Event halls and assembly shops need a remote-controlled scissor-lift platform that carries people, tools and goods to overhead work. It has to move in any direction and turn on the spot, because stands and machines leave no room to manoeuvre.

Goods are loaded from every side. People board at the rear from steps that the site already has. The machine must stop for a person in its path. The deck must stay up if the power or a supply line fails, and must then come down by hand. It must be blocked mechanically while anyone services it from below. A dead machine is towed away. Use is indoors, on concrete.

The maker builds special machines, mostly in welded plate. Its largest cut sheet is 2 x 4 m, and it will pay for no press tools.

| Item | Target or limit |
|---|---|
| Volume | 12 a year |
| Payload | 1,000 kg, up to half of it at one edge |
| Floor inside the guardrail | at least 2.7 x 2.3 m |
| Deck above the floor | at least 3.9 m raised, at most 1.35 m lowered |
| Full raise | at most 90 s |
| Doorway, deck lowered | 3.1 m wide, 2.6 m high |
| Empty mass | at most 4.5 t |
| Travel, deck lowered | 0.5 m/s; 3% ramps |
| Floor | 10 mm high spot under one wheel |
| Guardrail | 1.1 m high |
| Supply | 48 V battery, 9 kW installed |
| Shift on one charge | 40 full lifts, 2 km |
| Towing drawbar | two eyes 50 mm thick, 940 mm apart, 325 mm above the floor, on horizontal 19 mm pins |
| Build cost | 55,000 euros |

# The design

**Two stages, starting almost flat**

The deck has to lie below 1.35 m and rise above 3.9 m. I take arms of 2,921 mm between end pins, which fit under a 3,140 mm deck and lie 5 degrees from flat. Each stage is then 255 high when closed. A single stage would start with the deck at 962 and would have to rise 2,938, more than the arm's length. Three stages would put the lowered deck at 1,472. Two give 1,217 lowered and, with each arm swinging 33.8 degrees, 4,368 raised. With 1,100 rails the machine is 2,323 high, so the rails can stay up through the door.

The arms have to be hollow. Solid 65 x 180 bars would weigh 268 kg each, 2.1 t for eight, and would take the machine past 4.5 t. I weld boxes from 5 mm S355, cut and bent without tooling. With their beams the four frames come to about 1,050 kg.

Lift-off is the worst moment. The scissor raises 1,000 kg of payload, about 770 kg of deck and rails, and the arms at half the deck's rate: 2,295 kg, or 22.5 kN. I put two cylinders between the lower outer and upper inner frames, where they open the front knee. Their line passes 451 mm from the knee. The deck rises 6.45 times as fast as the cylinders extend, so each needs 22.5 x 6.45 / 2 = 73 kN. That lever comes from lugs that lift the upper eye by 150 mm. With the eye level with its beam the lever would be 228 mm and the force 144 kN.

An 80 mm bore needs 145 bar for 73 kN and gives 90 kN at the 180 bar relief. At the top the force falls to 28 kN. A 56 mm rod as long as the whole extended cylinder would buckle at 138 kN. Electric screws would also do the job, but a pair for 73 kN and 990 mm of stroke costs more than cylinders, and a valve lowers the deck by hand more simply. Cost decides for oil.

The raised eye twists its beam: 73 kN at 178 mm is 13 kN m. The 120 x 120 x 12 tube carries that at 13,000,000 / (2 x 108 x 108 x 12) = 46 MPa, or about 100 MPa with its bending, against 355 for S355. It passes through each arm's inboard side and is welded to a flange inside the box as well. The knee pins carry about 58 kN, an estimate still to be tested. At 60 mm in bushes 80 long, that is 12 MPa on average, and 51 MPa at the edge of a bush that bears 100.

The rear feet run 611 mm on size 30 profile rails, at about 8 kN a carriage with the load central, against a rating of 38.7 kN. Welded frames never match exactly, so each fork is 14 mm wider than its boss, and washers are faced to suit.

**Pushing sideways**

Four steered wheels could move the platform in any direction, but they need four more servo axes and must re-aim before each change. Mecanum wheels need only their four drive motors. They roll less freely, which is acceptable over 2 km a shift.

I count 3,890 kg for the empty machine. Loaded, the average wheel carries 12.0 kN; with half the payload at the front edge, a front wheel carries 13.5 kN. A Mecanum machine keeps its course only while all four wheels press on the floor, so each module slides on two guide rods under two springs, 652 N/mm together. With the deck lowered, the worst wheel uses 6.1 mm of the 10 mm to its stop. A 10 mm high spot shares out as 2.5 mm at each wheel and changes its load by 1.6 kN. Softer springs would let the raised deck sway more.

Rolling resistance, taken as 5%, needs 2.4 kN, and the ramp 1.4 kN. Each motor gives 4.8 N m x 70 x 0.9 = 300 N m, or 5.9 kN for four wheels of 203 mm radius. At 0.5 m/s the motors turn at about 1,650 rpm of their 3,000. The axle runs in two taper roller bearings. The contact wanders 56 mm to each side as a roller passes. With it furthest out, the wheel load and the rollers' side push at rated torque make 2.16 kN m at the outer bearing, which is 102 MPa in 60 mm of 42CrMo4. Fatigue at the relief groove beside that bearing has still to be worked out.

The wheel plates are ductile iron castings. Milled from solid, each would start as a 94 kg steel disc, and a machine needs eight. Two patterns, one for each hand, serve 96 plates a year. The roller treads are hard polyurethane, cast on steel cores.

**A frame that is also the equipment bay**

A ladder of tubes would need separate boxes for battery, pump and drives. I use 8 mm outer walls and slotted 6 mm webs that locate each other for welding, 402 deep overall. The battery and power unit sit in the middle bay and lift out through two 24 kg hatches. The control cabinet hangs on the right wall and ends flush with the deck's edge. Leads run through windows in the webs; the cylinder hoses rise through the covers to the valves on the barrels.

When lowered, the deck rests on four posts, so the cylinders then carry nothing.

For a shift, the lifts take 40 x 2.8 kW x 75 s = 2.3 kWh (145 bar at 8 l/min and 70% efficiency), travel about 1.9 kWh and controls, at an allowed 200 W, 1.6 kWh. A 100 Ah pack holds 5.1 kWh and falls short; 200 Ah holds 10.2 kWh.

**A deck that opens for goods**

The deck exceeds the 2 x 4 m sheet, so I split it into three 4 mm plates with seams on the two girders. Fixed rails would block loading. Fourteen frames of 35 mm square tube therefore lift out of sockets in the deck's edge, tied by pegs, hand screws and bolts. The two middle frames at the rear are gate leaves that open inward and are shut by springs.

**Putting it together and looking after it**

The chassis is welded first. Wheel modules, hoods, wheels and guards follow, then battery, power unit, cabinet and covers. The arm frames are stacked and pinned from the bottom up, with the cylinders between them. Posts, deck and rails come last. Grease nipples sit in the pins. For work below, two steel props drop over the lower rails and block the feet with the deck raised by about 2,780 mm.

**Check against the brief**

- Volume: 12 a year needs two wheel patterns and tread moulds, and no press tools.
- Payload: lift force is met, 73 kN against 90. A test with half the load at an edge is still due.
- Floor inside the rails: met, 3,059 x 2,559, and 2,999 x 2,499 between the knobs of the barrel bolts.
- Deck heights: met, 4,368 and 1,217.
- Raise: met by calculation, 9.95 l at 8 l/min is 75 s.
- Doorway: met, 2,746 over the guard bolts and 2,323 high.
- Mass: met at about 3,890 kg by my count. The specification still says 3,400 kg and must be corrected.
- Travel and ramp: 0.5 m/s is met forwards and backwards, but missed sideways, where travel is held to 0.3 m/s; the ramp rests on assumed rolling resistance and is to be tested. Sideways the wheels turn no faster than forwards, so that limit must go up to 0.5 m/s once scanners watch the sides.
- High spot: met by calculation with the deck lowered, 8.6 of 10 mm. When it is raised, the arms move 305 mm forward and take about 1 mm more, so that is to be tested. Only 0.4 mm is then left, and each 1% that the springs are soft takes 0.2 mm, so their tolerance must be fixed before release.
- Guardrail: fourteen frames reach 1,100, but the gate leaves reach 1,098. Missed by 2 mm. The leaves must grow by that much, and so must the rear corner frames, whose tabs reach over them; the machine is then 2,325 high.
- Supply: met, 4 x 1.5 + 3 = 9 kW at 48 V.
- Shift: 5.8 of 10.2 kWh, to be tested.
- Drawbar: met, 60 mm forks 940 mm apart and 325 mm above the floor, with 20 mm holes. Four handles on the left side release the brakes.
- Loading and boarding: met for goods, as all four edges open. People board by the rear gate from the site's steps, but its two stops stand 45 mm above the deck in the middle of the way and can trip them. The stops must move to the ends of the opening, and their load be worked out anew.
- Holding and hand lowering: a holding valve and burst valves on each cylinder, and two rear knobs that must be pulled together. To be tested.
- Service block: two props are drawn, but their strength isn't shown. With the full load on the deck each takes about 33 kN; the prop, its tongues and the rail stop must be calculated for that and then tested.
- Stopping for people: missed on all sides. Scanners and rubber edges guard both ends, but these scanners are plain obstacle sensors, not rated to protect people, and the edges leave room to stop only once a scanner has slowed the machine. The front box even stands 138 mm ahead of its edge, so there the scanner must act first. The sides have no edge and no scanner. Two safety laser scanners at opposite corners, which together see all four sides and the floor ahead of the front box, must replace the present pair; their places and stop fields are still to be worked out and tested, and they will cost more.
- Cost: not costed. Parts, material and hours must be priced against the 55,000 euros before release. Cylinders, cast wheel plates, four drive axes and untooled plate work serve it.

Two more weak spots remain. The rail has no toe board, and its knee rail leaves 650 mm open above the deck between the lower bars. Toe boards 150 mm high must run all round, gate included; they cut the opening to 500 mm but make the frames heavier to lift out. The motors can peak at 750 N m on a 550 N m reducer, so the drives' current limit must be set below that.

I haven't drawn the corner scanners, toe boards, taller gate or moved gate stops yet, and the model that follows still lacks them and still holds sideways travel to 0.3 m/s. I won't release the machine without all four and the 0.5 m/s sideways.

design.py (build123d, millimetres) builds the pieces and their assembly, and ends with product, the parts list, where each made piece names the folder of its shop programs. Its other words: bodies: what moves as one, the first standing still; joins: how the copies of a body hold; joints: a tree, each at 0 in the pose drawn; stops: copies that meet at the end of a range; loops: pins that close a linkage; couples: gears, screws, belts and cables; rolls: how it runs on the floor; springs: their two ends; cables: drawn only; order: each copy with the way it comes from, and how far; show: about six seconds of the product at work; along: threaded on before the wire is fixed; carries: the load of its use; yearly: how many are made in a year; spec: the ratings, loads, sizes and flows of such a product; drives: what moves each axis; tools: tool points with their payload. Part 1 of 5:

FILE: design.py
"""Scissor-lift platform AGV on four Mecanum wheels. X forward, Y left, Z up."""

import functools
import math

from build123d import *


# Chassis
HALF_LENGTH, HALF_WIDTH = 1565, 1055
BELLY, FRAME_TOP = 45, 447
WALL_T, WEB_T, LEDGE_T, SEAT_T, COVER_T = 8, 6, 8, 15, 3
INNER_X, INNER_Y = HALF_LENGTH - WALL_T, HALF_WIDTH - WALL_T
BULKHEAD_X, SPINE_Y = 875, 790  # egg-crate webs
BAY_X, BAY_Y = BULKHEAD_X - WEB_T / 2, SPINE_Y - WEB_T / 2
FLOOR_TOP, LEDGE_Z, SEAT_Z = BELLY + WEB_T, FRAME_TOP - LEDGE_T, FRAME_TOP - SEAT_T
LEDGE_W, CROSS_LEDGE_X = 120, 860
SLOT_W, SLOT_Z = WEB_T + 0.4, 240
WINDOW_Z, WINDOW_H, WINDOW_R = 220, 220, 30  # cable ways in the webs
SPINE_WINDOW, MIDDLE_WINDOW, SIDE_WINDOW = (360, 520), 320, (500, 470)  # width, and place from the middle
AXLE_NOTCH, MOTOR_NOTCH, NOTCH_RISE = 170, 220, 100
COVER_SEAM, COVER_GAP = 845, 2
SIDE_ROW_Y, END_ROW_X, MID_ROW_X, SEAM_ROW_X = 1015, 1535, 820, 890
SIDE_ROW = (-815, -620, -430, -240, 0, 240, 430, 620, 815)
SEAT_ROW, END_ROW, CROSS_ROW = (-260, -135, 0, 135, 260), (-620, -300, 0, 300, 620), (-620, -200, 200, 620)
HAND_HOLE, HAND_HOLE_AT = 70, (1110, 780)
WIRE_SLOT, WIRE_AT = (160, 40), (1345, 80)
HOSE_HOLE, HOSE_AT = 60, (-450, 690)
GLAND_D, GLAND_AF, GLAND_LEAD, GLAND_ROOM, GLAND_AT = 16, 22, 5, 36, (-520, 938)  # M16 x 1.5, for the lead of a deck-up switch
HATCH_Y, HATCH_ROW, STRIP_ROW_Y, BEAM_ROW_X = 610, (-560, -200, 200, 560), 660, 30  # two hatches of 24 kg over the middle bay
HATCH_GRIP, HATCH_GRIP_AT, BAY_BEAM = (120, 36), (420, 300), (100, 40, 5, 10)
PAN_T, PAN_Y = 3, 550  # floors of the end and side bays, clear of the motors
TIE_SLOT, TIE_SLOT_X, TIE_SLOT_Y = (10, 4), (1150, 1250, 1350), (-420, -320, -200)  # for cable ties
RISER = (120, 205, 49)
TRACK_W, TRACK_T, TRACK_END = 115, 12, -670
RAIL_SEAT = (36, 3)  # milled after welding, with one flank as the datum of the rail
LUG_T, LUG_TIP, LUG_NOSE, LUG_HEEL = 10, 1310, 65, 1160
LUG_HOLE, LUG_HOLES = 68, ((1200, 398), (1145, 290))
STRIP_W, STRIP_T, STRIP_R = 50, 5, 6
RING_Y, RING_Z, RING_BAR, RING_W, RING_L, RING_LIFT = 975, 410, 16, 68, 96, 9
CLIP_W = 36

# Hoods, guards and what the ends carry
HOOD_T, HOOD_R, HOOD_TOP, HOOD_Y, HOOD_X, HOOD_CORNER = 3, 3, 440, 1325, 1095, 48
HOOD_FLAP, HOOD_GUSSET, HOOD_FLANGE, HOOD_SKIRT = (65, 77), (50, 95), 95, (1120, 1460, 45)
HOOD_BOLTS = ((1160, 412), (1420, 412), (1490, 130), (1490, 290))
HOOD_CABLE, CABLE_HOLE = (1532, 385), 25
GUARD_D, GUARD_WALL, GUARD_Y, GUARD_Z, GUARD_X = 32, 2.5, 1355, 82, (985, 1465)
GUARD_STRIP, GUARD_BLOCK, GUARD_FOOT, GUARD_TAB_T = (30, 4), (32, 62, 20), (70, 100, 6), 4
GUARD_PITCH, GUARD_BOLT_Z = 36, 120
STOP_AT, STOP_HOLE = (1235, 378), 22.3  # 22 mm panel hole to IEC 60947-5-1
STOP_GUARD = (40, 60, 36, 2)
LAMP_AT, LAMP, LAMP_PITCH = (1132, 385), (104, 42, 12), 90
BUMPER_Z, BUMPER_H, BUMPER_DEEP, BUMPER_PITCH, BUMPER_SCREWS = 72, 60, 42, 410, 7
EDGE_CABLE_Y, EDGE_CABLE_HOLE = -250, 14
EDGE_RAIL = (40, BUMPER_H, 4, 8)  # it holds the rear edge out, so that this is pressed flat before anything rigid touches
COUPLER_Y, COUPLER_Z, COUPLER_BASE, COUPLER_BOLTS = 470, 325, (230, 140, 12), (170, 94)
COUPLER_EAR, COUPLER_GAP, COUPLER_PIN = (150, 130, 15), 60, (85, 20)
BOX_W, BOX_X, BOX_Z, BOX_LIP, BOX_FLANGE = 790, 1745, (215, 402), 35, (530, 36)
BOX_SCREWS, BOX_SCREW_Z = (-180, -100, 100, 180), 424
SCANNER_AT, SCANNER, SCANNER_PITCH = (1670, -170, 240), (70, 85), 40
SCANNER_LOOP = ((1600, -250, 215), (1610, -330, 310), (1650, -380, 265), (1650, -315, 205))  # its lead hangs in a loop behind the coupler
SHELF, SHELF_T = (90, 140, 50), 4
REAR_SCANNER_X, SCANNER_ROOF, SCANNER_PLAY = 1577, 40, 4  # the rear scanner is sunk in a window
SOCKET_AT, ISOLATOR_AT, INLET_PITCH, INLET_HOLE = (-480, 170), (-480, 270), 90, 56  # rear face
ISOLATOR_KNOB = (12, 50, 36)
COUPLING_AT, COUPLING_D = (490, 300), 22  # a hand pump raises the deck through it if the power unit fails; rear face
LOWERING_AT = ((490, 170), (690, 170))  # a pull knob for each hand on the rear face: lowering valve, holding valve
BRAKE_HANDLE_X, BRAKE_HANDLE_Z = (610, 520), 290  # for the right and left wheels; on the left side, out of the towing path
RELEASE_SPAN, RELEASE_BAR, RELEASE_REACH = 30, (14, 3), 40  # release lever and sheath bracket of a valve or brake
POST_AT, POST_D, POST_WALL, POST_PLATE, POST_T, POST_PITCH = (1495, 715), 65, 4, 110, 8, 84
GUSSETS, GUSSET_W, GUSSET_T = (140, 85), (20, 8), 6

# Cabinet
CABINET_W, CABINET_Z, CABINET_Y, CABINET_T, CABINET_R, CABINET_LIP = 1160, (75, 450), -1310, 2, 2, 20
DOOR_DEEP, DOOR_GAP = 18, 2
CABINET_FRONT = CABINET_Y + DOOR_DEEP + DOOR_GAP
CABINET_MID, CABINET_H = sum(CABINET_Z) / 2, CABINET_Z[1] - CABINET_Z[0]
DOOR_W = (CABINET_W - DOOR_GAP) / 2
CABINET_BOLTS = [(x, z) for x in (-520, 520) for z in (125, 400)]
ENTRY, ENTRY_Z = (220, 130), 205
HINGE_IN, HINGE_Z, HINGE_H = 7, (145, 380), 40
LOCK_AT, LOCK, LOCK_HOLE = (36, 250), (30, 132, 10), (22, 100)
MULLION, MULLION_SCREWS, LAP_W, LAP_T = (44, CABINET_H - 16, 4), (24, CABINET_H - 26), 22, 1.5
ANTENNA_AT, ANTENNA_D, ANTENNA_HOLE = (-240, -1210), 70, 20.5
PANEL, SPACER_H = (1100, 320, 4), 10
PANEL_Y = -HALF_WIDTH - CABINET_T - SPACER_H
EAR_OUT = 9  # from a device's case to its screw
ON_PANEL = {  # x, z, length, width, height, sockets
    "Main fuse": (-400, 160, 110, 40, 45, 3), "Main contactor": (-400, 260, 80, 70, 70, 3), "Busbar block": (-220, 205, 110, 160, 45, 8),
    "Converter": (-330, 365, 200, 90, 50, 3), "Controller": (0, 355, 200, 110, 50, 8), "Radio receiver": (230, 365, 110, 80, 45, 4),
    "Safety relay": (410, 365, 120, 45, 75, 10), "Edge evaluator": (260, 290, 100, 45, 75, 5), "Terminal block": (440, 220, 70, 200, 40, 12)}
BOARD_AT, BOARD, BOARD_HOLES, STANDOFF_H = (260, 205), (140, 100, 1.6), (130, 90), 10
BOARD_PLUGS = [(x, y) for y in (40, -40) for x in range(-50, 51, 20)]  # supply, power unit, 4 lamps; 4 switches, CAN, holding valves

# Middle bay; each unit lifts out through a hatch
BATTERY_AT, BATTERY, BATTERY_BOLTS = (425, 380), (640, 440, 260), (680, 360)
BATTERY_HOLE = 7  # M6, ISO 273 coarse: the far bolts stray by 0.9
POWER_AT, POWER_BOLTS, POWER_AXIS = (-385, 330), (82, 170), 125
DRIVE, DRIVE_X, DRIVE_Y = (180, 130, 60, 8), (660, 400), -90
TILT, TILT_AT = (50, 50, 28, 2), (120, -90)
WIRE_SENSOR, WIRE_SENSOR_PITCH = (100, 80, 100), 70
SWITCH, SWITCH_X, SWITCH_IN = (28, 18, 16, 1), -820, 46  # deck up: beside the lower rails
DOWN_SWITCH, SWITCH_GAP, SWITCH_PLATE, SWITCH_LEAD_X = 52, 5, (90, 60), -1410  # deck down: on the rear posts, under the girders

# Mecanum wheel, about its axle Z with +Z outboard
WHEEL_X, WHEEL_Y, WHEEL_R, WHEEL_PHASE = 1275, 1205, 203, -10
ROLLERS, ROLLER_ANGLE, ROLLER_R, ROLLER_END_R = 8, 45, 43, 29
TREAD_KNEE, TREAD_EDGE = (33.1, 85), 2  # the tread follows the wheel's circle to this (r, u); its rounded ends fall 1 inside it
ROLLER_PCR = WHEEL_R - ROLLER_R
TREAD_T, CORE_BORE, CORE_LAND = (18, 9.5), 27, 0.8  # tread at the middle and at the ends; the mould closes on the core's ends
BOND_GROOVE, BOND_GROOVES = (4, 1), (-45, -15, 15, 45)  # they key the tread to the core
SHAFT_D, NEEDLE_OD, NEEDLE_L, NEEDLE_IN = 25, 32, 30, 1  # sealed HK2530 cups, 45 kN static against 11.7, set back from the thrust faces
THRUST_ID, THRUST_OD, THRUST_T = 20, 40, 6  # bronze collars, pressed on the shaft; they bridge from core to pad with 5.2 kN at 125 MPa
SEAT_U, LOBE_UNDER, LOBE_OVER, PAD_D = 104, 106, 120, 25  # along a roller from its middle
END_PLAY = 0.2
ROLLER_HALF = SEAT_U - THRUST_T - END_PLAY
TREAD_HALF = ROLLER_HALF - CORE_LAND
# ISO 7379 12 x 20, M10: the shoulder carries the roller's load from the shaft into the lobe
SHOULDER_SCREW_D = 12  # shoulder diameter, h8
SHOULDER_SCREW_L = 20  # shoulder length, +0.25 / 0
SHOULDER_SCREW_M = 10  # thread, major diameter
SHOULDER_SCREW_PITCH = 1.5  # thread pitch
SHOULDER_SCREW_B = 16  # thread length below the shoulder, neck included
SHOULDER_SCREW_NECK = 7.91  # neck diameter between thread and shoulder
SHOULDER_SCREW_NECKW = 3  # neck length, without thread
SHOULDER_SCREW_RELIEF = 2  # grinding relief under the head, where the shoulder doesn't guide
SHOULDER_SCREW_HEAD = 18  # head diameter
SHOULDER_SCREW_K = 8  # head height
SHOULDER_SCREW_HEX = 6  # hexagon socket, across flats
SHOULDER_SCREW_SOCKET = 4.9  # socket depth
HEAD_SEAT = LOBE_OVER - SHOULDER_SCREW_K
SHAFT_BORE_DEEP, SHAFT_TAP_DEEP = 13, 30
LOBE_TIP, LOBE_R, VALLEY_R, CREST = (79, 161), 18, 152, 110  # the lobes stay 6 inside the tread
WAVE_UNDER, WAVE_OVER = (62, 50, 8), (75, 58, 20)  # the rim: height of a trough, place and radius of a ridge
FLANGE_Z, HUB_BACK, DRAFT, PAD_FLARE = (8, 20), -42, 1.5, 1.2
DISH, DISH_BACK = ((80, 20), (110, 54), (134, CREST)), ((90, 8), (121, 50), (156, CREST))  # (r, z) on each face of the bowl
HUB_D, HUB_PILOT, HUB_BORE, HUB_PCD, HUB_BOLTS, HUB_CLOCK = 150, 84, 60, 112, 6, 15
HUB_KEY, HUB_PRESS = (18, 11, 56, 7, 4.4), 0.04  # DIN 6885 A: b, h, l, t1, t2; the hub is drawn on by studs in the cap's threads
WHEEL_DOWEL, DOWEL_DEEP = (8, 28), 7  # it clocks both plates on the hub
CAP_D, CAP_T, CAP_PCD = 76, 12, 34

# Wheel drive and suspension, in the wheel's frame
BEARING_D, BEARING_OD, BEARING_T, BEARING_CUP, BEARING_CONE = 60, 110, 23.75, 19, 22  # 30212
COLLAR_D, COLLAR_Z, SEAL_W, NUT_OD, NUT_T, AXLE_END = 70, -70, 12, 80, 13, -200
SHOULDER_D, SHOULDER_T = 82, 10
SPLINE_TEETH, SPLINE_MODULE, SPLINE_ANGLE, SPLINE_SHIFT = 18, 2, 30, 0.9  # involute, DIN 5480 40 x 2 x 30 x 18
SPLINE_ROOT, SPLINE_TIP, SPLINE_BORE, SPLINE_FLOOR, SPLINE_PLAY = 35.2, 39.6, 36, 40.4, 0.1  # shaft, socket, and the play at each flank in which the shaft floats
HOUSING_D, HOUSING_Z, HOUSING_FLANGE, HOUSING_PCD, HOUSING_BOLTS = 140, -56, (196, 14), 168, 6
CARRIER, CARRIER_Z, CARRIER_BORE, PILOT_L = (450, 200, 45), -185, 130, 8
ROD_X, ROD_D, ROD_END, ROD_STOP, BUMP = 175, 30, 24, 50, 10
ROD_Z = CARRIER_Z - CARRIER[2] / 2
GUIDE_BUSH, GUIDE_CLEAR = (30, 34, 30), 32
SPRING_OD, SPRING_WIRE, SPRING_COILS, SPRING_FREE = 84, 14, 3.5, 121
PERCH_T, PERCH_PILOT = (6, 8), 54
BRACKET_T, CHEEK_X, TIE_W, TIE_PITCH, TENON_W = 15, 232, 70, 40, 14
BRACKET_TOP = SEAT_Z - WHEEL_R
BRACKET_UNDER, TIE_TOP = BRACKET_TOP - BRACKET_T, -CARRIER[1] / 2 - BUMP
SPRING_L = BRACKET_UNDER - CARRIER[1] / 2 - PERCH_T[0]
BRACKET_Z = (-162, -408)
BRACKET_BOLTS = [(x, z) for x in (-80, 80) for z in (-305, -385)]
BRACKET_DOWELS = [(x, -345) for x in (-80, 80)]
REDUCER_Z, REDUCER_D, REDUCER_L, REDUCER_PCD, REDUCER_SHAFT, RATIO = CARRIER_Z - CARRIER[2], 142, 180, 165, (40, 74), 70
MOTOR_Z, MOTOR_W, MOTOR_L, MOTOR_PCD, MOTOR_PILOT, MOTOR_SHAFT = REDUCER_Z - REDUCER_L, 130, 150, 145, 110, (22, 55)
BRAKE_L, ENCODER_L = 50, 35

# Scissor; an arm is drawn about its centre pin with the foot at -X and the knee at +X
REACH, FOOT_DROP, KNEE_RISE, FOOT_Z = 1455, 107, 148, 555
CENTRE_Z = FOOT_Z + FOOT_DROP
KNEE_Z = CENTRE_Z + KNEE_RISE
TOP_Z = 2 * KNEE_Z - FOOT_Z
ARM_W, ARM_T, ARM_R, BOSS_L, WASHER_T = 65, 5, 10, 80, 5  # each boss stands 7.5 out of the side plates, for fillets of 5
INNER_ARM_Y = 900
OUTER_ARM_Y = INNER_ARM_Y + BOSS_L + WASHER_T
KNEE_BOSS_D, BOSS_GAP, WRAP, WRAP_TAIL = 100, 0.4, 170, 100  # the back strip wraps the knee's boss and runs on inside the box
NOSE_R, CREST_Y = (KNEE_BOSS_D + BOSS_GAP) / 2 + ARM_T, 125
BACK_SLOPE = math.atan2(KNEE_RISE - CREST_Y, REACH) + math.asin(NOSE_R / math.hypot(REACH, KNEE_RISE - CREST_Y))
ARM_TOP = ((-1472, -69.5), (-1440, 3), (-1280, 3), (0, CREST_Y), (REACH - NOSE_R * math.sin(BACK_SLOPE), KNEE_RISE + NOSE_R * math.cos(BACK_SLOPE)))
ARM_BOTTOM = ((-1424, -135), (0, -135), (1280, 27), (1455, 27), (1479.6, 94.7))
DOUBLER, DOUBLER_IN, DOUBLER_MOUTH, DOUBLER_T = 450, 14, 105, 3
DOUBLER_HOLE = 124  # it clears the boss's fillet, and its rim is welded down too
PIN_D, BOSS_D, BUSH, CENTRE_PROUD = 50, 104, (50, 55, 60), 10  # 18 kN, 30 MPa at the bush's edge
KNEE_PIN_D, KNEE_BUSH = 60, (60, 70, BOSS_L)  # 58 kN at lift-off, 51 MPa at the edge of a bush that bears 100
KNEE_BUSH_OVER = (0.08, 0.05)  # bore E7, outside r6: pressed in, the bore closes by 0.04 and leaves the pin 0.09 of play
KEEPER, KEEPER_R = {"knee": 41, "centre": 38}, 7  # the heads run out in a tip, which is screwed to the outer arm
FOOT_PIN_D, FOOT_BOSS_D, FOOT_BUSH = 40, 75, (40, 44, 50)
KNEE_HEAD, CENTRE_HEAD, FORK_HEAD, HEAD_T, PIN_PLAY, WASHER_D = 72, 62, 52, 6, 0.05, 96
CIRCLIP = {40: (1.75, 37.5, 1.85, 4.4, 6), 50: (2, 47, 2.15, 5.1, 6.9), 60: (2, 57, 2.15, 5.8, 7.4)}  # DIN 471: thickness, groove, its width, back, lug
INNER_BEAM, OUTER_BEAM = (120, 120, 8, 12), (160, 100, 8, 12)  # width, height, wall, corner
CYLINDER_BEAM, THRUST_BEAM = (120, 120, 12, 18), (200, 100, 12, 18)  # hot-finished, EN 10210; the cylinders push between these two
LOWER_BEAMS, UPPER_BEAMS = ((-1050, -50), (1280, 110)), ((650, 80), (-1050, -50))  # the rear ones
FLANGE_X, FLANGE_T, FLANGE_FIT = (520, 780), 8, 0.1  # inside the arms; with the inboard sides they share the cylinder beam's 13 kN m
OUTER_BEAM_AT, TIE_AT, TIE, TIE_VENT = (-1275, -72), -225, (230, 25, 3, 5), 5
THRUST_BEAM_AT = (-1295, OUTER_BEAM_AT[1])  # between the lower outer arms
FORK_WASHER_D, FORK_PLAY, FORK_ROOM = 62, 0.3, 7  # beside a boss: room for fillets of 6, and for welded spans that stray by 3
EAR_W, EAR_T, EAR_GAP, EAR_OVER, EAR_H = 80, 20, BOSS_L + 2 * FORK_ROOM, 38, 39
FIXED_BASE, FIXED_BOLTS = (*RISER[:2], 20), (90, 175)  # a socket passes the ears' fillets
SLIDER_BASE = (100, 154, 12)
RAIL_L, RAIL_W, RAIL_H, RAIL_PITCH, RAIL_SCREWS, RAIL_X = 800, 28, 26, 80, 10, -1115  # profile rail size 30
CARRIAGE, CARRIAGE_BOLTS = (97.4, 60, 45), 40
PROP_L, PROP_W, PROP_T, PROP_TONGUE, PROP_AT, PROP_PITCH = 520, 86, 4, 40, (-1463, 290), 320  # maintenance props
PROP_MOUTH, PROP_LIFT, PROP_GUIDE_X, PROP_PLAY = (16, 22), 1, 220, 0.5  # the mouth clears the slider's base and its fillets; the tongues catch the base after this lift
PROP_TONGUE_H = CARRIAGE[2] - RAIL_SEAT[1] - PROP_LIFT
PROP_H = PROP_TONGUE_H + SLIDER_BASE[2] + EAR_H + PROP_T / 2  # the web is level with the foot pin
RAIL_STOP = (12, PROP_W, 20)
# Lift cylinders
CYLINDER_Y, BORE, PISTON_ROD, BARREL_D, EYE_D, EYE_W = 780, 80, 56, 95, 100, 35
EYE_BEARING, EYE_BALL, EYE_NECK = (68, 25), (60, 40), (52, 42)  # spherical plain bearing GEH 40 to ISO 12240-1: outer ring, ball; the eye may lean by 4 degrees
STROKE, RESERVE = 1000, 10  # with the deck on its posts the pistons stand this far off the bottom
SWING = 33.8  # of each arm over that stroke, which lifts the deck by 3150
LUG_REACH, LUG_RISE, LUG_END_R, LUG_GAP = 70, 150, 40, PISTON_ROD + 12  # the rod swings in between its lugs
EYE_LOW = (THRUST_BEAM_AT[0] + THRUST_BEAM[0] / 2 + LUG_REACH, CENTRE_Z + THRUST_BEAM_AT[1])
EYE_HIGH = (UPPER_BEAMS[0][0] - CYLINDER_BEAM[0] / 2 - LUG_REACH, 2 * KNEE_Z - CENTRE_Z - UPPER_BEAMS[0][1] + LUG_RISE)
CLOSED = math.dist(EYE_LOW, EYE_HIGH)
SLOPE = math.degrees(math.atan2(EYE_HIGH[1] - EYE_LOW[1], EYE_HIGH[0] - EYE_LOW[0]))
BORE_X, PISTON_L, BARREL_END, PORT_TOP, PORT_D = 95, 80, 1280, BARREL_D / 2 + 10, 21  # port G 1/2
VALVE_X, VALVE, VALVE_BOLTS = 190, (120, 50, 40), (100, 34)  # holding valve; from here the hose's span to the cover changes by only 70
VALVE_COIL, VALVE_RELEASE = (-22, 36, 50), (25, 10, 25)  # place, diameter, height
PORT_PITCH, GAUGE_D, GAUGE_L = 48, 13.2, 55  # from the hose's port to the balance pipe's; pressure sensor, G 1/4

# Deck and guardrails
DECK_L, DECK_W, DECK_T, DECK_UNDER = 3140, 2640, 4, 1093
EDGE, GIRDER, JOIST, OUTRIGGER = (50, 120, 3, 6), (60, 120, 4, 8), (40, 80, 3, 6), (80, 40, 4, 8)
PLATE_Z = DECK_UNDER + EDGE[1]
DECK_TOP = PLATE_Z + DECK_T
JOIST_X, OUTRIGGER_X = (-1100, -660, -220, 220, 660, 1100), (-1455, -1100, -740, -220, 220, 660, 1100, 1455)
SILL, SILL_RIB, SILL_RIB_T, SILL_RIB_Y = (72, 58), 95, 6, (-1317, -830, 0, 830, 1317)
FENCE_H, KNEE_RAIL, FENCE_TUBE, FENCE_IN, FENCE_GAP = 1100, 685, (35, 35, 2, 4), 23, 4
SIDE_PANEL, END_PANEL = (1528, 440), (1276, 360)  # length, clear width of the outer bays
SPIGOT_D, SPIGOT_HEAD, SPIGOT_L, SPIGOT_TAP = 27, (30.6, 80), 120, 25  # two under every frame
RAIL_SOCKET, SOCKET_HOLE, SPIGOT_HOLE = (33.7, 2.6), 34, 30  # welded into both walls of the deck's edge and dressed flush; 1.5 of play
RAIL_TAB, PEG_X, PEG_HOLE, LATCH_THROW = (60, 35, 6), 38, 12, 30
# The two middle frames of the rear edge are gate leaves
LEAF_GAP, LEAF_DROP, HINGE_GAP, LEAF_PEG_HOLE = 6, 2, 8, 10.5  # under a leaf, over it, and beside its pivot post
PIVOT_D, PIVOT_WASHER_D = 28, 42  # greased, in a rail socket
GATE_WIRE, GATE_COIL_R, GATE_COILS, GATE_PITCH, GATE_BEND, GATE_LEG = 4, 22, 10, 5, 8, 12
GATE_PRELOAD, GATE_LEG_IN = 45, 10  # degrees: 1.5 N m on the shut leaf, 5.1 N m and 870 MPa wide open
GATE_COLLAR, GATE_ARBOR = (58, 14), 34
GATE_STOP, GATE_STOP_U = (14, 45, 20), 60  # it reaches so far out, and so far up and down from the deck's top

X, Y, Z = Vector(1, 0, 0), Vector(0, 1, 0), Vector(0, 0, 1)
UP, DOWN = (Align.CENTER, Align.CENTER, Align.MIN), (Align.CENTER, Align.CENTER, Align.MAX)
PITCH = {3: 0.5, 4: 0.7, 5: 0.8, 6: 1, 8: 1.25, 10: 1.5, 12: 1.75}
CLEAR = {3: 3.4, 4: 4.5, 5: 5.5, 6: 6.6, 8: 9, 10: 11, 12: 13.5}
SIDES = (-1, 1)
PRESS, BUSH_OVER = 0.03, 0.08  # seats of bearing cups are under size; wrapped bushes come over size for H7 bores
EDGE_BREAK, HAND_RIM = 0.4, 200  # chamfer on cut edges that a hand meets; shortest rim of an opening that takes a hand
RELIEF = (0.6, 2.5)  # where a ground shaft meets its shoulder: off the diameter, width


def at(origin, up=Z, along=None):
    """A place with the piece's Z along up and its X along along."""
    return Plane(origin, x_dir=along or (Y if abs(up.X) > 0.9 else X), z_dir=up).location


def laid(origin, along, across):
    """A place with the piece's X along along and its Y along across."""
    return at(origin, along.cross(across), along)


def grid(dx, dy, x=0, y=0):
    return [(x + i * dx / 2, y + j * dy / 2) for i in SIDES for j in SIDES]


def circle_of(d, count, start=0):
    return [(d / 2 * math.cos(a := math.radians(start + 360 * k / count)), d / 2 * math.sin(a)) for k in range(count)]


def outline(*corners):
    """A face through corners (x, y), or (x, y, radius) where one is rounded."""
    points, spans = [Vector(*c[:2]) for c in corners], []
    for k, corner in enumerate(corners):
        p = points[k]
        if len(corner) < 3:
            spans.append((p, None, p))
            continue
        a, b = (points[k - 1] - p).normalized(), (points[(k + 1) % len(points)] - p).normalized()
        half = math.acos(a.dot(b)) / 2
        leg, sag = corner[2] / math.tan(half), corner[2] / math.sin(half) - corner[2]
        spans.append((p + a * leg, p + (a + b).normalized() * sag, p + b * leg))
    edges = []
    for span, following in zip(spans, spans[1:] + spans[:1]):
        edges += [Edge.make_three_point_arc(*span)] if span[1] is not None else []
        edges += [Edge.make_line(span[2], following[0])] if (span[2] - following[0]).length > 1e-6 else []
    return Face(Wire(edges))


def folded(path, t, r):
    """The section of a sheet that lies to the left of path, bent with the inside radius r, or with a corner's own (x, y, radius)."""
    points = [Vector(*p[:2]) for p in path]
    lefts = [Z.cross(b - a).normalized() for a, b in zip(points, points[1:])]
    near, far = [path[0]], [tuple(points[0] + lefts[0] * t)[:2]]
    for corner, p, a, b in zip(path[1:], points[1:], lefts, lefts[1:]):
        inward, q, inside = a.cross(b).Z > 0, p + (a + b) * (t / (1 + a.dot(b))), (*corner, r)[2]
        near.append((p.X, p.Y, inside + t if inward else inside))
        far.append((q.X, q.Y, inside if inward else inside + t))
    return outline(*near, path[-1], tuple(points[-1] + lefts[-1] * t)[:2], *far[::-1])


def holes(d, *points):
    with Locations(*points):
        Circle(d / 2, mode=Mode.SUBTRACT)


def windows(w, h, r, *points):
    with Locations(*points):
        RectangleRounded(w, h, r, mode=Mode.SUBTRACT)


def break_edges(plate):
    """Chamfers the outline and the large openings of a flat plate, on both faces."""
    rims = [rim for face in plate.faces().filter_by(Plane.XY) for rim in face.wires() if rim.length > HAND_RIM]
    chamfer([edge for rim in rims for edge in rim.edges()], EDGE_BREAK)


def end_faces(part, way):
    """The flat faces that lie furthest toward way."""
    axis = Axis((0, 0, 0), way)
    return part.faces().filter_by(axis).group_by(axis)[-1]


def dressed(blank, *ways):
    """A folded piece with a chamfer round each free end that looks one of these ways."""
    with BuildPart() as piece:
        add(blank)
        chamfer([edge for way in ways for face in end_faces(piece, way) for edge in face.outer_wire().edges()], EDGE_BREAK)
    return piece.part


def bored(d, depth, *places):
    with Locations(*places):
        Cylinder(d / 2, depth, align=DOWN, mode=Mode.SUBTRACT)


def drilled(d, depth, *places):
    """Blind holes that end in the drill's point."""
    bored(d, depth, *places)
    with Locations(*places), Locations((0, 0, -depth)):
        Cone(0, d / 2, d / 2 / math.tan(math.radians(59)), align=DOWN, mode=Mode.SUBTRACT)


def tapped(m, depth, *places):
    """Blind threads, drilled three pitches deeper."""
    drilled(tap_drill(m), depth + 3 * PITCH[m], *places)
    bored(m, depth, *places)


def tap_drill(m):
    return {8: 6.8, 12: 10.2}.get(m, m - PITCH[m])


def countersunk(m, depth, *places):
    """Holes for ISO 10642 screws."""
    bored(CLEAR[m], depth, *places)
    with Locations(*places):
        Cone(CLEAR[m] / 2, 1.12 * m, 1.12 * m - CLEAR[m] / 2, align=DOWN, mode=Mode.SUBTRACT)


def stepped(z, *steps, edge=1, inside=False):
    """Points (d, z) along steps (d, length) that start at z, with each exposed corner chamfered."""
    way, points = -1 if inside else 1, []
    for k, (d, length) in enumerate(steps):
        first, last = (not 0 <= j < len(steps) or way * (d - steps[j][0]) > 2 * edge for j in (k - 1, k + 1))
        points += [(d - way * 2 * edge, z), (d, z + edge)] if first else [(d, z)]
        z += length
        points += [(d, z - edge), (d - way * 2 * edge, z)] if last else [(d, z)]
    return points


def turned(outside, inside=None):
    """A body of revolution about Z between two lists of (d, z)."""
    inside = inside or [(0, outside[0][1]), (0, outside[-1][1])]
    with BuildPart() as body:
        with BuildSketch(Plane.XZ):
            Polygon(*[(d / 2, z) for d, z in [*outside, *inside[::-1]]], align=None)
        revolve(axis=Axis.Z)
    return body.part


def neck(d, floor, top, width):
    """A groove in a shaft along Z."""
    add(turned([(d, top - width), (d, top)], [(floor, top - width), (floor, top)]), mode=Mode.SUBTRACT)


def tube(section, length, start=0, end=0):
    """Hollow section (w, h, wall, corner) or (d, wall) along X about its middle, with its ends mitred about Z."""
    with BuildPart() as bar:
        with BuildSketch(Plane.YZ):
            if len(section) == 2:
                Circle(section[0] / 2)
                Circle(section[0] / 2 - section[1], mode=Mode.SUBTRACT)
            else:
                w, h, wall, corner = section
                RectangleRounded(w, h, corner)
                RectangleRounded(w - 2 * wall, h - 2 * wall, corner - wall, mode=Mode.SUBTRACT)
        extrude(amount=length / 2 + section[0], both=True)
        for way, mitre in ((-1, start), (1, end)):
            split(bisect_by=Plane((way * length / 2, 0, 0), z_dir=(way, -way * math.tan(math.radians(mitre)), 0)), keep=Keep.BOTTOM)
    return bar.part


# Chassis weldment. Upright plates are drawn with their height above the floor as Y.

SEAT_L = 2 * (INNER_X - WHEEL_X)
SEAT_X, LEDGE_Y = INNER_X - SEAT_L, INNER_Y - LEDGE_W
RAIL_HOLES = [RAIL_X + RAIL_PITCH * (k - (RAIL_SCREWS - 1) / 2) for k in range(RAIL_SCREWS)]
GUARD_BOLTS = [(GUARD_X[0] + s * GUARD_PITCH / 2, GUARD_BOLT_Z) for s in SIDES]
BUMPER_HOLES = [BUMPER_PITCH * (k - (BUMPER_SCREWS - 1) / 2) for k in range(BUMPER_SCREWS)]
COUPLER_HOLES = [p for s in SIDES for p in grid(*COUPLER_BOLTS, s * COUPLER_Y, COUPLER_Z)]
SHELF_BOLTS = [(SCANNER_AT[1] + s * SHELF[0] / 4, SCANNER_AT[2] + SHELF[2] - 15) for s in SIDES]
SCANNER_CABLE = (SCANNER_AT[1], SCANNER_AT[2] - 25)
PROP_BOLTS = [(PROP_AT[0], s * PROP_AT[1] + k * PROP_PITCH / 2) for s in SIDES for k in SIDES]
DRIVES_AT = [(sx * DRIVE_X[sy > 0], DRIVE_Y) for sx in (1, -1) for sy in SIDES]
INLETS = {"Charge socket": SOCKET_AT, "Isolator": ISOLATOR_AT}
BRAKE_HANDLES = {(sx, sy): (sx * BRAKE_HANDLE_X[sy > 0], BRAKE_HANDLE_Z) for sx in SIDES for sy in SIDES}


def ears(x, y, length):
    return [(x + s * (length / 2 + EAR_OUT), y) for s in SIDES]


def side_plate(cabinet):
    with BuildPart() as plate:
        with BuildSketch():
            add(outline((-INNER_X, BELLY), (INNER_X, BELLY), (INNER_X, FRAME_TOP), (-INNER_X, FRAME_TOP)))
            for s in SIDES:
                windows(AXLE_NOTCH, 2 * (WHEEL_R + NOTCH_RISE), AXLE_NOTCH / 2 - 10, (s * WHEEL_X, 0))
                holes(8, *[(s * x, z) for x, z in (*HOOD_BOLTS, *GUARD_BOLTS)])
                holes(CABLE_HOLE, (s * HOOD_CABLE[0], HOOD_CABLE[1]))
            if cabinet:
                holes(8, *CABINET_BOLTS)
                windows(*ENTRY, WINDOW_R, (0, ENTRY_Z))
            else:
                holes(12, *BRAKE_HANDLES.values())
        extrude(amount=WALL_T)
        break_edges(plate)
    return plate.part


def make_right_side_plate():
    return side_plate(True)


def make_left_side_plate():
    return side_plate(False)


def end_plate(way):
    with BuildPart() as plate:
        with BuildSketch():
            add(outline((-HALF_WIDTH, BELLY), (HALF_WIDTH, BELLY), (HALF_WIDTH, FRAME_TOP), (-HALF_WIDTH, FRAME_TOP)))
            holes(EDGE_CABLE_HOLE, (EDGE_CABLE_Y, BUMPER_Z))
            if way > 0:
                holes(6, *[(y, BUMPER_Z) for y in BUMPER_HOLES[1:-1]], *[(y, BOX_SCREW_Z) for y in BOX_SCREWS], *SHELF_BOLTS)
                holes(CABLE_HOLE, SCANNER_CABLE)
                holes(CLEAR[12], *COUPLER_HOLES)
            else:
                holes(INLET_HOLE, *INLETS.values())
                holes(12, *LOWERING_AT)
                height = SHELF_T + SCANNER[1] + SCANNER_PLAY
                windows(SCANNER[0] + 2 * SCANNER_PLAY, height, SCANNER_PLAY - 1, (-SCANNER_AT[1], SCANNER_AT[2] + SHELF_T - height / 2))
                holes(COUPLING_D + 0.5, COUPLING_AT)
                holes(6, *[(y + s * INLET_PITCH / 2, z) for y, z in INLETS.values() for s in SIDES])
        extrude(amount=WALL_T)
        break_edges(plate)
    return plate.part


def make_front_plate():
    return end_plate(1)


def make_rear_plate():
    return end_plate(-1)


def make_spine():
    inner, outer = CROSS_LEDGE_X - LEDGE_W / 2, CROSS_LEDGE_X + LEDGE_W / 2
    half = [(INNER_X, BELLY), (INNER_X, SEAT_Z), (outer, SEAT_Z), (outer, LEDGE_Z), (inner, LEDGE_Z), (inner, FRAME_TOP)]
    with BuildPart() as spine:
        with BuildSketch():
            add(outline(*half, *[(-x, z) for x, z in half[::-1]]))
            windows(SPINE_WINDOW[0], WINDOW_H, WINDOW_R, *[(k * SPINE_WINDOW[1], WINDOW_Z) for k in (-1, 0, 1)])
            for s in SIDES:
                windows(MOTOR_NOTCH, 2 * (WHEEL_R + NOTCH_RISE), WINDOW_R, (s * WHEEL_X, 0))
                holes(CABLE_HOLE, (s * HOOD_CABLE[0], HOOD_CABLE[1]))
                with Locations((s * BULKHEAD_X, SLOT_Z)):
                    Rectangle(SLOT_W, FRAME_TOP, align=UP[1:], mode=Mode.SUBTRACT)
        extrude(amount=WEB_T)
        break_edges(spine)
    return spine.part


def make_bulkhead():
    with BuildPart() as web:
        with BuildSketch():
            add(outline((-INNER_Y, BELLY), (INNER_Y, BELLY), (INNER_Y, LEDGE_Z), (-INNER_Y, LEDGE_Z)))
            windows(MIDDLE_WINDOW, WINDOW_H, WINDOW_R, (0, WINDOW_Z))
            for s in SIDES:
                windows(SIDE_WINDOW[0], WINDOW_H, WINDOW_R, (s * SIDE_WINDOW[1], WINDOW_Z))
                with Locations((s * SPINE_Y, SLOT_Z)):
                    Rectangle(SLOT_W, FRAME_TOP, align=DOWN[1:], mode=Mode.SUBTRACT)
        extrude(amount=WEB_T)
        break_edges(web)
    return web.part


def make_floor():
    with BuildPart() as floor:
        with BuildSketch():
            Rectangle(2 * BAY_X, 2 * BAY_Y)
            holes(6, *grid(*BATTERY_BOLTS, *BATTERY_AT), *grid(*POWER_BOLTS, *POWER_AT))
            holes(4, *[p for spot in DRIVES_AT for p in ears(*spot, DRIVE[0])], *ears(*TILT_AT, TILT[0]))
        extrude(amount=WEB_T)
    return floor.part


def make_end_floor():
    """Drawn at the front; the leads lie on it."""
    start = BULKHEAD_X + WEB_T / 2
    with BuildPart() as floor:
        with BuildSketch():
            add(outline((start, -PAN_Y), (INNER_X, -PAN_Y), (INNER_X, PAN_Y), (start, PAN_Y)))
            windows(*TIE_SLOT, 1, *[(x, y) for x in TIE_SLOT_X for y in TIE_SLOT_Y])
        extrude(amount=PAN_T)
        break_edges(floor)
    return floor.part


def make_side_floor():
    with BuildPart() as floor:
        with BuildSketch():
            Rectangle(2 * BAY_X, INNER_Y - BAY_Y - WEB_T)
        extrude(amount=PAN_T)
    return floor.part


def make_bay_beam():
    """It lies across the middle bay, under the seam of the hatches."""
    with BuildPart() as beam:
        add(tube(BAY_BEAM, 2 * BAY_Y))
        spots = [(y, s * BEAM_ROW_X) for s in SIDES for y in HATCH_ROW] + [(s * STRIP_ROW_Y, 0) for s in SIDES]
        bored(6, BAY_BEAM[2], *[(*p, BAY_BEAM[1] / 2) for p in spots])
    return beam.part


def make_drive_seat():
    """Drawn about the wheel's centre, with +Y outboard."""
    with BuildPart() as seat:
        with BuildSketch():
            with Locations((0, (BAY_Y + INNER_Y) / 2 - WHEEL_Y)):
                Rectangle(SEAT_L, INNER_Y - BAY_Y)
            holes(6, *[(x, SIDE_ROW_Y - WHEEL_Y) for x in SEAT_ROW])
            holes(10.05, *BRACKET_DOWELS)
        extrude(amount=SEAT_T)
        countersunk(12, SEAT_T, *[(*p, SEAT_T) for p in BRACKET_BOLTS])
    return seat.part


def make_side_ledge():
    """The left one; turned over, it is the right one. Its notch clears a gland's nut."""
    with BuildPart() as ledge:
        with BuildSketch():
            Rectangle(2 * SEAT_X, LEDGE_W)
            holes(6, *[(x, SIDE_ROW_Y - LEDGE_Y - LEDGE_W / 2) for x in (*SIDE_ROW, -SEAM_ROW_X, SEAM_ROW_X)])
            windows(GLAND_ROOM, 2 * (GLAND_AT[1] - LEDGE_Y) + GLAND_ROOM, 10, (GLAND_AT[0], -LEDGE_W / 2))
        extrude(amount=LEDGE_T)
    return ledge.part


def make_cross_ledge():
    with BuildPart() as ledge:
        with BuildSketch():
            Rectangle(LEDGE_W, 2 * LEDGE_Y)
            holes(6, *[(SEAM_ROW_X - CROSS_LEDGE_X, y) for y in CROSS_ROW])
            holes(6, *[(MID_ROW_X - CROSS_LEDGE_X, y) for y in (-STRIP_ROW_Y, *HATCH_ROW, STRIP_ROW_Y)])
        extrude(amount=LEDGE_T)
    return ledge.part


def make_end_ledge():
    middle = INNER_X - LEDGE_W / 2
    with BuildPart() as ledge:
        with BuildSketch():
            Rectangle(LEDGE_W, 2 * BAY_Y)
            holes(6, *[(END_ROW_X - middle, y) for y in END_ROW], *[(-x - middle, y) for x, y in PROP_BOLTS])
            holes(8, *[p for s in SIDES for p in grid(POST_PITCH, POST_PITCH, POST_AT[0] - middle, s * POST_AT[1])])
        extrude(amount=LEDGE_T)
    return ledge.part


def make_riser():
    with BuildPart() as riser:
        Box(*RISER, align=UP)
        tapped(12, 24, *[(*p, RISER[2]) for p in grid(*FIXED_BOLTS)])
    return riser.part


def track_blank(rear):
    with BuildPart() as blank:
        with BuildSketch():
            with Locations(((rear + TRACK_END) / 2, 0)):
                Rectangle(TRACK_END - rear, TRACK_W)
        extrude(amount=TRACK_T + RAIL_SEAT[1])
    return blank.part


def track(rear, switches):
    top = TRACK_T + RAIL_SEAT[1]
    with BuildPart() as bed:
        add(track_blank(rear))
        with Locations((rear, -RAIL_W / 2, TRACK_T)):
            Box(TRACK_END - rear, *RAIL_SEAT, align=Align.MIN, mode=Mode.SUBTRACT)
        bored(8, top, *[(x, 0, top) for x in RAIL_HOLES])
        if switches:
            bored(4, top, *[(*p, top) for s in SIDES for p in ears(SWITCH_X, s * SWITCH_IN, SWITCH[0])])
    return bed.part


def make_lower_track():
    return track(-HALF_LENGTH, True)


def make_upper_track():
    return track(EDGE[0] - DECK_L / 2, False)


def make_rail_stop():
    with BuildPart() as stop:
        with BuildSketch():
            Rectangle(*RAIL_STOP[:2])
        extrude(amount=RAIL_STOP[2])
    return stop.part


def prop_blank():
    """Turned over, it straddles a rail between the rear stop and the raised arm's foot boss, with its tongues under the slider's base."""
    height, half = PROP_H, PROP_W / 2
    with BuildPart() as prop:
        with BuildSketch(Plane.YZ.offset(-PROP_L / 2)):
            add(folded([(-half, height), (-half, 0), (half, 0), (half, height)], PROP_T, PROP_T))
        extrude(amount=PROP_L + PROP_TONGUE)
        with Locations((PROP_L / 2, 0, height - PROP_TONGUE_H)):
            Box(PROP_TONGUE, PROP_W, height, align=(Align.MIN, Align.CENTER, Align.MAX), mode=Mode.SUBTRACT)
            Box(PROP_MOUTH[0], PROP_W, PROP_MOUTH[1], align=(Align.MAX, Align.CENTER, Align.MAX), mode=Mode.SUBTRACT)
        bored(CLEAR[6], PROP_T, *[(s * PROP_PITCH / 2, 0, PROP_T) for s in SIDES])
    return prop.part


def make_maintenance_prop():
    return dressed(prop_blank(), Z)


def make_prop_guide():
    """It centres the prop on the rail, so that its end passes between the fork's ears by 3.5."""
    w, notch, lead, low = PROP_W / 2 - PROP_T, RAIL_W / 2 + PROP_PLAY, 5, PROP_H - RAIL_H
    half = [(w - lead, PROP_T), (w, PROP_T + lead), (w, PROP_H), (notch + lead, PROP_H), (notch, PROP_H - 2 * lead), (notch, low)]
    with BuildPart() as guide:
        with BuildSketch():
            add(outline(*half, *[(-x, y) for x, y in half[::-1]]))
        extrude(amount=GUSSET_T)
    return guide.part


LUG_PATH = ((LUG_HEEL, BELLY + 5), (LUG_TIP, FRAME_TOP - LUG_NOSE), (LUG_TIP, FRAME_TOP), (HALF_WIDTH, FRAME_TOP))


def make_lug_plate():
    with BuildPart() as lug:
        with BuildSketch():
            add(outline(LUG_PATH[0], *[(*p, STRIP_R + STRIP_T) for p in LUG_PATH[1:3]], LUG_PATH[3], (HALF_WIDTH, LUG_PATH[0][1])))
            add(folded(LUG_PATH, STRIP_T, STRIP_R), mode=Mode.SUBTRACT)
            holes(LUG_HOLE, *LUG_HOLES)
        extrude(amount=LUG_T)
    return lug.part


def lug_strip_blank():
    with BuildPart() as strip:
        with BuildSketch():
            add(folded(LUG_PATH, STRIP_T, STRIP_R))
        extrude(amount=STRIP_W / 2, both=True)
    return strip.part


def make_lug_strip():
    return dressed(lug_strip_blank(), -Z, Z)


def make_ring_clip():
    with BuildPart() as clip:
        with BuildSketch(Plane.YZ):
            add(outline((-24, 0), (24, 0), (15, 27, 14), (-15, 27, 14)))
            SlotCenterToCenter(2 * RING_LIFT, RING_BAR + 0.2, rotation=90, mode=Mode.SUBTRACT)
        extrude(amount=CLIP_W / 2, both=True)
    return clip.part


def make_lashing_ring():
    w = RING_W / 2
    with BuildPart() as ring:
        with BuildSketch(Plane.YZ):
            with Locations((0, RING_LIFT)):
                Circle(RING_BAR / 2)
        sweep(path=Pos(0, 0, RING_LIFT) * outline((w, 0, 14), (-w, 0, 14), (-w, -RING_L, w - 1), (w, -RING_L, w - 1)).outer_wire())
    return ring.part


# Top covers, drawn in the chassis' X and Y

MIDDLE_SCREWS = [(x, SIDE_ROW_Y) for x in SIDE_ROW[1:]] + [(x, STRIP_ROW_Y) for x in (-MID_ROW_X, 0, MID_ROW_X)]
HATCH_SCREWS = [(x, y) for x in (BEAM_ROW_X, MID_ROW_X) for y in HATCH_ROW]
REAR_SCREWS = [(-SEAM_ROW_X, y) for y in CROSS_ROW] + [(-END_ROW_X, y) for y in END_ROW]
FRONT_SCREWS = [(-x, y) for x, y in REAR_SCREWS] + [(x, s * SIDE_ROW_Y) for s in SIDES for x in (SEAM_ROW_X, *[WHEEL_X + x for x in SEAT_ROW])]

TRACK_CLEAR, POST_CLEAR = OUTER_ARM_Y - TRACK_W / 2 - 6, POST_PLATE / 2 + 4
WIRE_SCREWS = [(WIRE_AT[0] + s * WIRE_SENSOR_PITCH / 2, WIRE_AT[1]) for s in SIDES]


def symmetric(half):
    return outline(*half, *[(x, -y, *r) for x, y, *r in half[::-1]])


def make_middle_cover():
    """The strip along the left side; turned over, it is the right one."""
    end, inner = COVER_SEAM - COVER_GAP / 2, HATCH_Y + COVER_GAP
    with BuildPart() as cover:
        with BuildSketch():
            add(outline((end, inner), (end, HALF_WIDTH), (TRACK_END + 6, HALF_WIDTH), (TRACK_END + 6, TRACK_CLEAR, 4), (-end, TRACK_CLEAR), (-end, inner)))
            holes(CLEAR[6], *MIDDLE_SCREWS)
            holes(HOSE_HOLE, HOSE_AT)
            holes(GLAND_D + 0.4, GLAND_AT)
        extrude(amount=COVER_T)
        break_edges(cover)
    return cover.part


def make_hatch():
    with BuildPart() as hatch:
        with BuildSketch():
            with Locations((COVER_SEAM / 2, 0)):
                RectangleRounded(COVER_SEAM - COVER_GAP, 2 * HATCH_Y, 4)
            holes(CLEAR[6], *HATCH_SCREWS)
            with Locations(*[(HATCH_GRIP_AT[0], s * HATCH_GRIP_AT[1]) for s in SIDES]):
                SlotOverall(*HATCH_GRIP, mode=Mode.SUBTRACT)
        extrude(amount=COVER_T)
        break_edges(hatch)
    return hatch.part


def make_front_cover():
    back, near, far = REACH - RISER[0] / 2 - 6, POST_AT[1] - POST_CLEAR, INNER_ARM_Y + RISER[1] / 2 + 4
    with BuildPart() as cover:
        with BuildSketch():
            add(symmetric([(HALF_LENGTH, near), (back, near, 4), (back, far, 4), (HALF_LENGTH, far), (HALF_LENGTH, HALF_WIDTH), (COVER_SEAM + COVER_GAP / 2, HALF_WIDTH)]))
            holes(CLEAR[6], *FRONT_SCREWS, *WIRE_SCREWS)
            holes(HAND_HOLE, *[(HAND_HOLE_AT[0], s * HAND_HOLE_AT[1]) for s in SIDES])
            with Locations(WIRE_AT):
                SlotOverall(*WIRE_SLOT, rotation=90, mode=Mode.SUBTRACT)
        extrude(amount=COVER_T)
        break_edges(cover)
    return cover.part


def make_rear_cover():
    back, near = POST_CLEAR - POST_AT[0], POST_AT[1] - POST_CLEAR
    with BuildPart() as cover:
        with BuildSketch():
            add(symmetric([(-HALF_LENGTH, near), (back, near, 4), (back, TRACK_CLEAR), (-COVER_SEAM - COVER_GAP / 2, TRACK_CLEAR)]))
            holes(CLEAR[6], *REAR_SCREWS, *PROP_BOLTS)
            holes(CABLE_HOLE, *[(SWITCH_LEAD_X, s * (POST_AT[1] - CABLE_HOLE)) for s in SIDES])
            holes(HAND_HOLE, *[(-HAND_HOLE_AT[0], s * HAND_HOLE_AT[1]) for s in SIDES])
        extrude(amount=COVER_T)
        break_edges(cover)
    return cover.part


# Hoods and guards, drawn at the front left corner

HOOD_NOSE, HOOD_SIDE = (HALF_LENGTH, HOOD_Y - HOOD_CORNER), (HALF_LENGTH - HOOD_CORNER, HOOD_Y)
BUMPER_L = 2 * (HOOD_NOSE[1] - 10)
LAMP_SCREWS = [(LAMP_AT[0] + s * LAMP_PITCH / 2, LAMP_AT[1]) for s in SIDES]
GUARD_LOW = GUARD_Z - GUARD_D / 2 - GUARD_STRIP[0]
GUARD_MID, GUARD_FACE = GUARD_LOW + GUARD_BLOCK[1] / 2, GUARD_Y + GUARD_BLOCK[2] / 2
GUARD_SCREWS = [(GUARD_X[1] + GUARD_BLOCK[0] / 2, GUARD_MID + s * GUARD_PITCH / 2) for s in SIDES]
GUARD_BARS = (GUARD_X[1] - GUARD_X[0], GUARD_Y - HALF_WIDTH - GUARD_FOOT[2])


def mirrored(part):
    with BuildPart() as other:
        add(mirror(part, about=Plane.XZ, mode=Mode.PRIVATE))
    return other.part


@functools.cache
def hood_wall_blank():
    with BuildPart() as wall:
        with BuildSketch(Plane.XY.offset(BELLY)):
            add(folded([(HALF_LENGTH - HOOD_FLANGE, HALF_WIDTH), (HALF_LENGTH, HALF_WIDTH), HOOD_NOSE, HOOD_SIDE], HOOD_T, HOOD_R))
        extrude(amount=HOOD_TOP - HOOD_T - BELLY)
        for d, spots in ((STOP_HOLE, [STOP_AT]), (10, [LAMP_AT]), (3, LAMP_SCREWS), (CLEAR[6], [(BUMPER_HOLES[-1], BUMPER_Z)])):
            bored(d, HOOD_T, *[at((HALF_LENGTH, y, z), X) for y, z in spots])
        for d, spots in ((CLEAR[8], HOOD_BOLTS[2:]), (CABLE_HOLE + 5, [HOOD_CABLE])):
            bored(d, HOOD_T, *[at((x, HALF_WIDTH, z), -Y) for x, z in spots])
    return wall.part


def make_left_hood_wall():
    return dressed(hood_wall_blank(), -Z, Y - X)


def make_right_hood_wall():
    return mirrored(make_left_hood_wall())


@functools.cache
def hood_top_blank():
    edge, (start, end, drop) = HALF_WIDTH + HOOD_T + HOOD_R, HOOD_SKIRT
    with BuildPart() as top:
        with BuildSketch(Plane.XZ.offset(-edge)):
            add(folded([(HALF_LENGTH, HOOD_TOP), (HOOD_X, HOOD_TOP), (HOOD_X - HOOD_FLAP[0], HOOD_TOP - HOOD_FLAP[1])], HOOD_T, HOOD_R))
        extrude(amount=edge - HOOD_Y)
        with BuildSketch():
            Polygon(HOOD_NOSE, (HALF_LENGTH, HOOD_Y), HOOD_SIDE, align=None)
        extrude(amount=HOOD_TOP, mode=Mode.SUBTRACT)
        with BuildSketch(Plane.YZ.offset(start)):
            add(folded([(edge + 10, HOOD_TOP), (HALF_WIDTH, HOOD_TOP), (HALF_WIDTH, HOOD_TOP - drop)], HOOD_T, HOOD_R))
        extrude(amount=end - start)
        bored(CLEAR[8], HOOD_T, *[at((x, HALF_WIDTH, z), -Y) for x, z in HOOD_BOLTS[:2]])
    return top.part


def make_left_hood_top():
    return dressed(hood_top_blank(), Y)


def make_right_hood_top():
    return mirrored(make_left_hood_top())


def make_hood_gusset():
    with BuildPart() as gusset:
        with BuildSketch():
            Polygon((0, 0), (-HOOD_GUSSET[0], 0), (-4, -HOOD_GUSSET[1]), (0, -HOOD_GUSSET[1]), align=None)
        extrude(amount=HOOD_T)
    return gusset.part


def make_guard_bar():
    return tube((GUARD_D, GUARD_WALL), GUARD_BARS[0], start=-45)


def make_guard_return():
    return tube((GUARD_D, GUARD_WALL), GUARD_BARS[1], start=-45)


def guard_strip_blank():
    h, t = GUARD_STRIP
    with BuildPart() as strip:
        with BuildSketch():
            add(folded([(GUARD_BARS[0], t / 2), (-t / 2, t / 2), (-t / 2, -GUARD_BARS[1])], t, t))
        extrude(amount=h / 2, both=True)
    return strip.part


def make_guard_strip():
    return dressed(guard_strip_blank(), -Z, Z)


def make_guard_block():
    with BuildPart() as block:
        Box(*GUARD_BLOCK, align=UP)
        bored(6, GUARD_BLOCK[2], *[(0, s * GUARD_PITCH / 2, GUARD_BLOCK[2]) for s in SIDES])
    return block.part


def make_guard_foot():
    with BuildPart() as foot:
        with BuildSketch():
            with Locations((0, GUARD_LOW + GUARD_FOOT[1] / 2)):
                RectangleRounded(*GUARD_FOOT[:2], 6)
            holes(CLEAR[8], *[(x - GUARD_X[0], z) for x, z in GUARD_BOLTS])
        extrude(amount=GUARD_FOOT[2])
    return foot.part


def make_guard_tab():
    x, y = HOOD_SIDE[0] + GUARD_TAB_T - 1, GUARD_FACE + GUARD_TAB_T
    root = HOOD_Y - EDGE_BREAK * math.sin(math.radians(45))  # it butts on the hood wall's chamfer
    with BuildPart() as tab:
        with BuildSketch():
            add(folded([(x, root), (x, y), (GUARD_X[1], y)], GUARD_TAB_T, GUARD_TAB_T))
        extrude(amount=GUARD_BLOCK[1] / 2, both=True)
        bored(CLEAR[6], GUARD_TAB_T, *[at((x, y, z - GUARD_MID), Y) for x, z in GUARD_SCREWS])
    return tab.part


def make_button_guard():
    w, h, deep, t = STOP_GUARD
    with BuildPart() as guard:
        with BuildSketch(Plane.YZ):
            add(folded([(-h / 2, deep), (-h / 2, 0), (h / 2, 0), (h / 2, deep)], t, t))
        extrude(amount=w / 2, both=True)
        fillet(guard.edges().filter_by(Axis.Y).group_by(Axis.Z)[-1], 8)
        bored(STOP_HOLE, t, (0, 0, t))
    return guard.part


# Front fittings and rest posts

def make_coupler_base():
    with BuildPart() as base:
        with BuildSketch():
            RectangleRounded(*COUPLER_BASE[:2], 8)
            holes(CLEAR[12], *grid(*COUPLER_BOLTS))
        extrude(amount=COUPLER_BASE[2])
    return base.part


def make_coupler_ear():
    length, h, t = COUPLER_EAR
    with BuildPart() as ear:
        with BuildSketch():
            add(outline((0, -h / 2), (length, -h / 2, 8), (length, h / 2, 8), (0, h / 2)))
            holes(COUPLER_PIN[1], (COUPLER_PIN[0], 0))
        extrude(amount=t)
    return ear.part


def front_box_blank():
    (low, high), (width, rise), root = BOX_Z, BOX_FLANGE, HALF_LENGTH + HOOD_T + HOOD_R
    with BuildPart() as box:
        with BuildSketch(Plane.XZ):
            add(folded([(BOX_X - BOX_LIP, low), (BOX_X, low), (BOX_X, high), (root, high)], HOOD_T, HOOD_R))
        extrude(amount=BOX_W / 2, both=True)
        with BuildSketch(Plane.XZ):
            add(folded([(HALF_LENGTH, high + rise), (HALF_LENGTH, high - HOOD_T), (root + 10, high - HOOD_T)], HOOD_T, HOOD_R))
        extrude(amount=width / 2, both=True)
        bored(CLEAR[6], HOOD_T, *[at((HALF_LENGTH, y, BOX_SCREW_Z), -X) for y in BOX_SCREWS])
    return box.part


def make_front_box():
    return dressed(front_box_blank(), -Y, Y)


def make_scanner_shelf():
    w, out, rise = SHELF
    with BuildPart() as shelf:
        with BuildSketch(Plane.XZ):
            add(folded([(0, rise), (0, 0), (out, 0)], SHELF_T, SHELF_T))
        extrude(amount=w / 2, both=True)
        bored(CLEAR[6], SHELF_T, *[at((0, y - SCANNER_AT[1], z - SCANNER_AT[2]), -X) for y, z in SHELF_BOLTS])
        bored(CLEAR[4], SHELF_T, *[(SCANNER_AT[0] - HALF_LENGTH, s * SCANNER_PITCH / 2, SHELF_T) for s in SIDES])
    return shelf.part


def make_scanner_roof():
    """Welded into the top of the rear scanner's window."""
    with BuildPart() as roof:
        with BuildSketch():
            with Locations((INNER_X + SCANNER_ROOF / 2 - REAR_SCANNER_X, 0)):
                RectangleRounded(SCANNER_ROOF, SCANNER[0], 3)
            holes(CLEAR[4], *[(0, s * SCANNER_PITCH / 2) for s in SIDES])
        extrude(amount=SHELF_T)
    return roof.part


def make_edge_rail():
    """+Y is outboard."""
    deep, _, wall, _ = EDGE_RAIL
    with BuildPart() as rail:
        add(tube(EDGE_RAIL, BUMPER_L))
        bored(6, wall, *[at((x, deep / 2, 0), Y) for x in BUMPER_HOLES])
        bored(EDGE_CABLE_HOLE, deep, at((EDGE_CABLE_Y, deep / 2, 0), Y))
    return rail.part


POST_L = DECK_UNDER - FRAME_TOP - 2 * POST_T


def make_post():
    return tube((POST_D, POST_WALL), POST_L)


def make_post_foot():
    with BuildPart() as foot:
        with BuildSketch():
            RectangleRounded(POST_PLATE, POST_PLATE, 8)
            holes(CLEAR[8], *grid(POST_PITCH, POST_PITCH))
            holes(10, (0, 0))  # vent
        extrude(amount=POST_T)
    return foot.part


def make_post_cap():
    with BuildPart() as cap:
        with BuildSketch():
            RectangleRounded(POST_D + 2, POST_PLATE, 8)
        extrude(amount=POST_T)
    return cap.part


def post_gusset(height):
    with BuildPart() as gusset:
        with BuildSketch():
            Polygon((0, 0), (GUSSET_W[0], 0), (GUSSET_W[1], height), (0, height), align=None)
        extrude(amount=GUSSET_T)
    return gusset.part


def make_foot_gusset():
    return post_gusset(GUSSETS[0])


def make_cap_gusset():
    return post_gusset(GUSSETS[1])


DOWN_SWITCH_AT = (DOWN_SWITCH, -SWITCH_GAP - SWITCH[1] / 2)
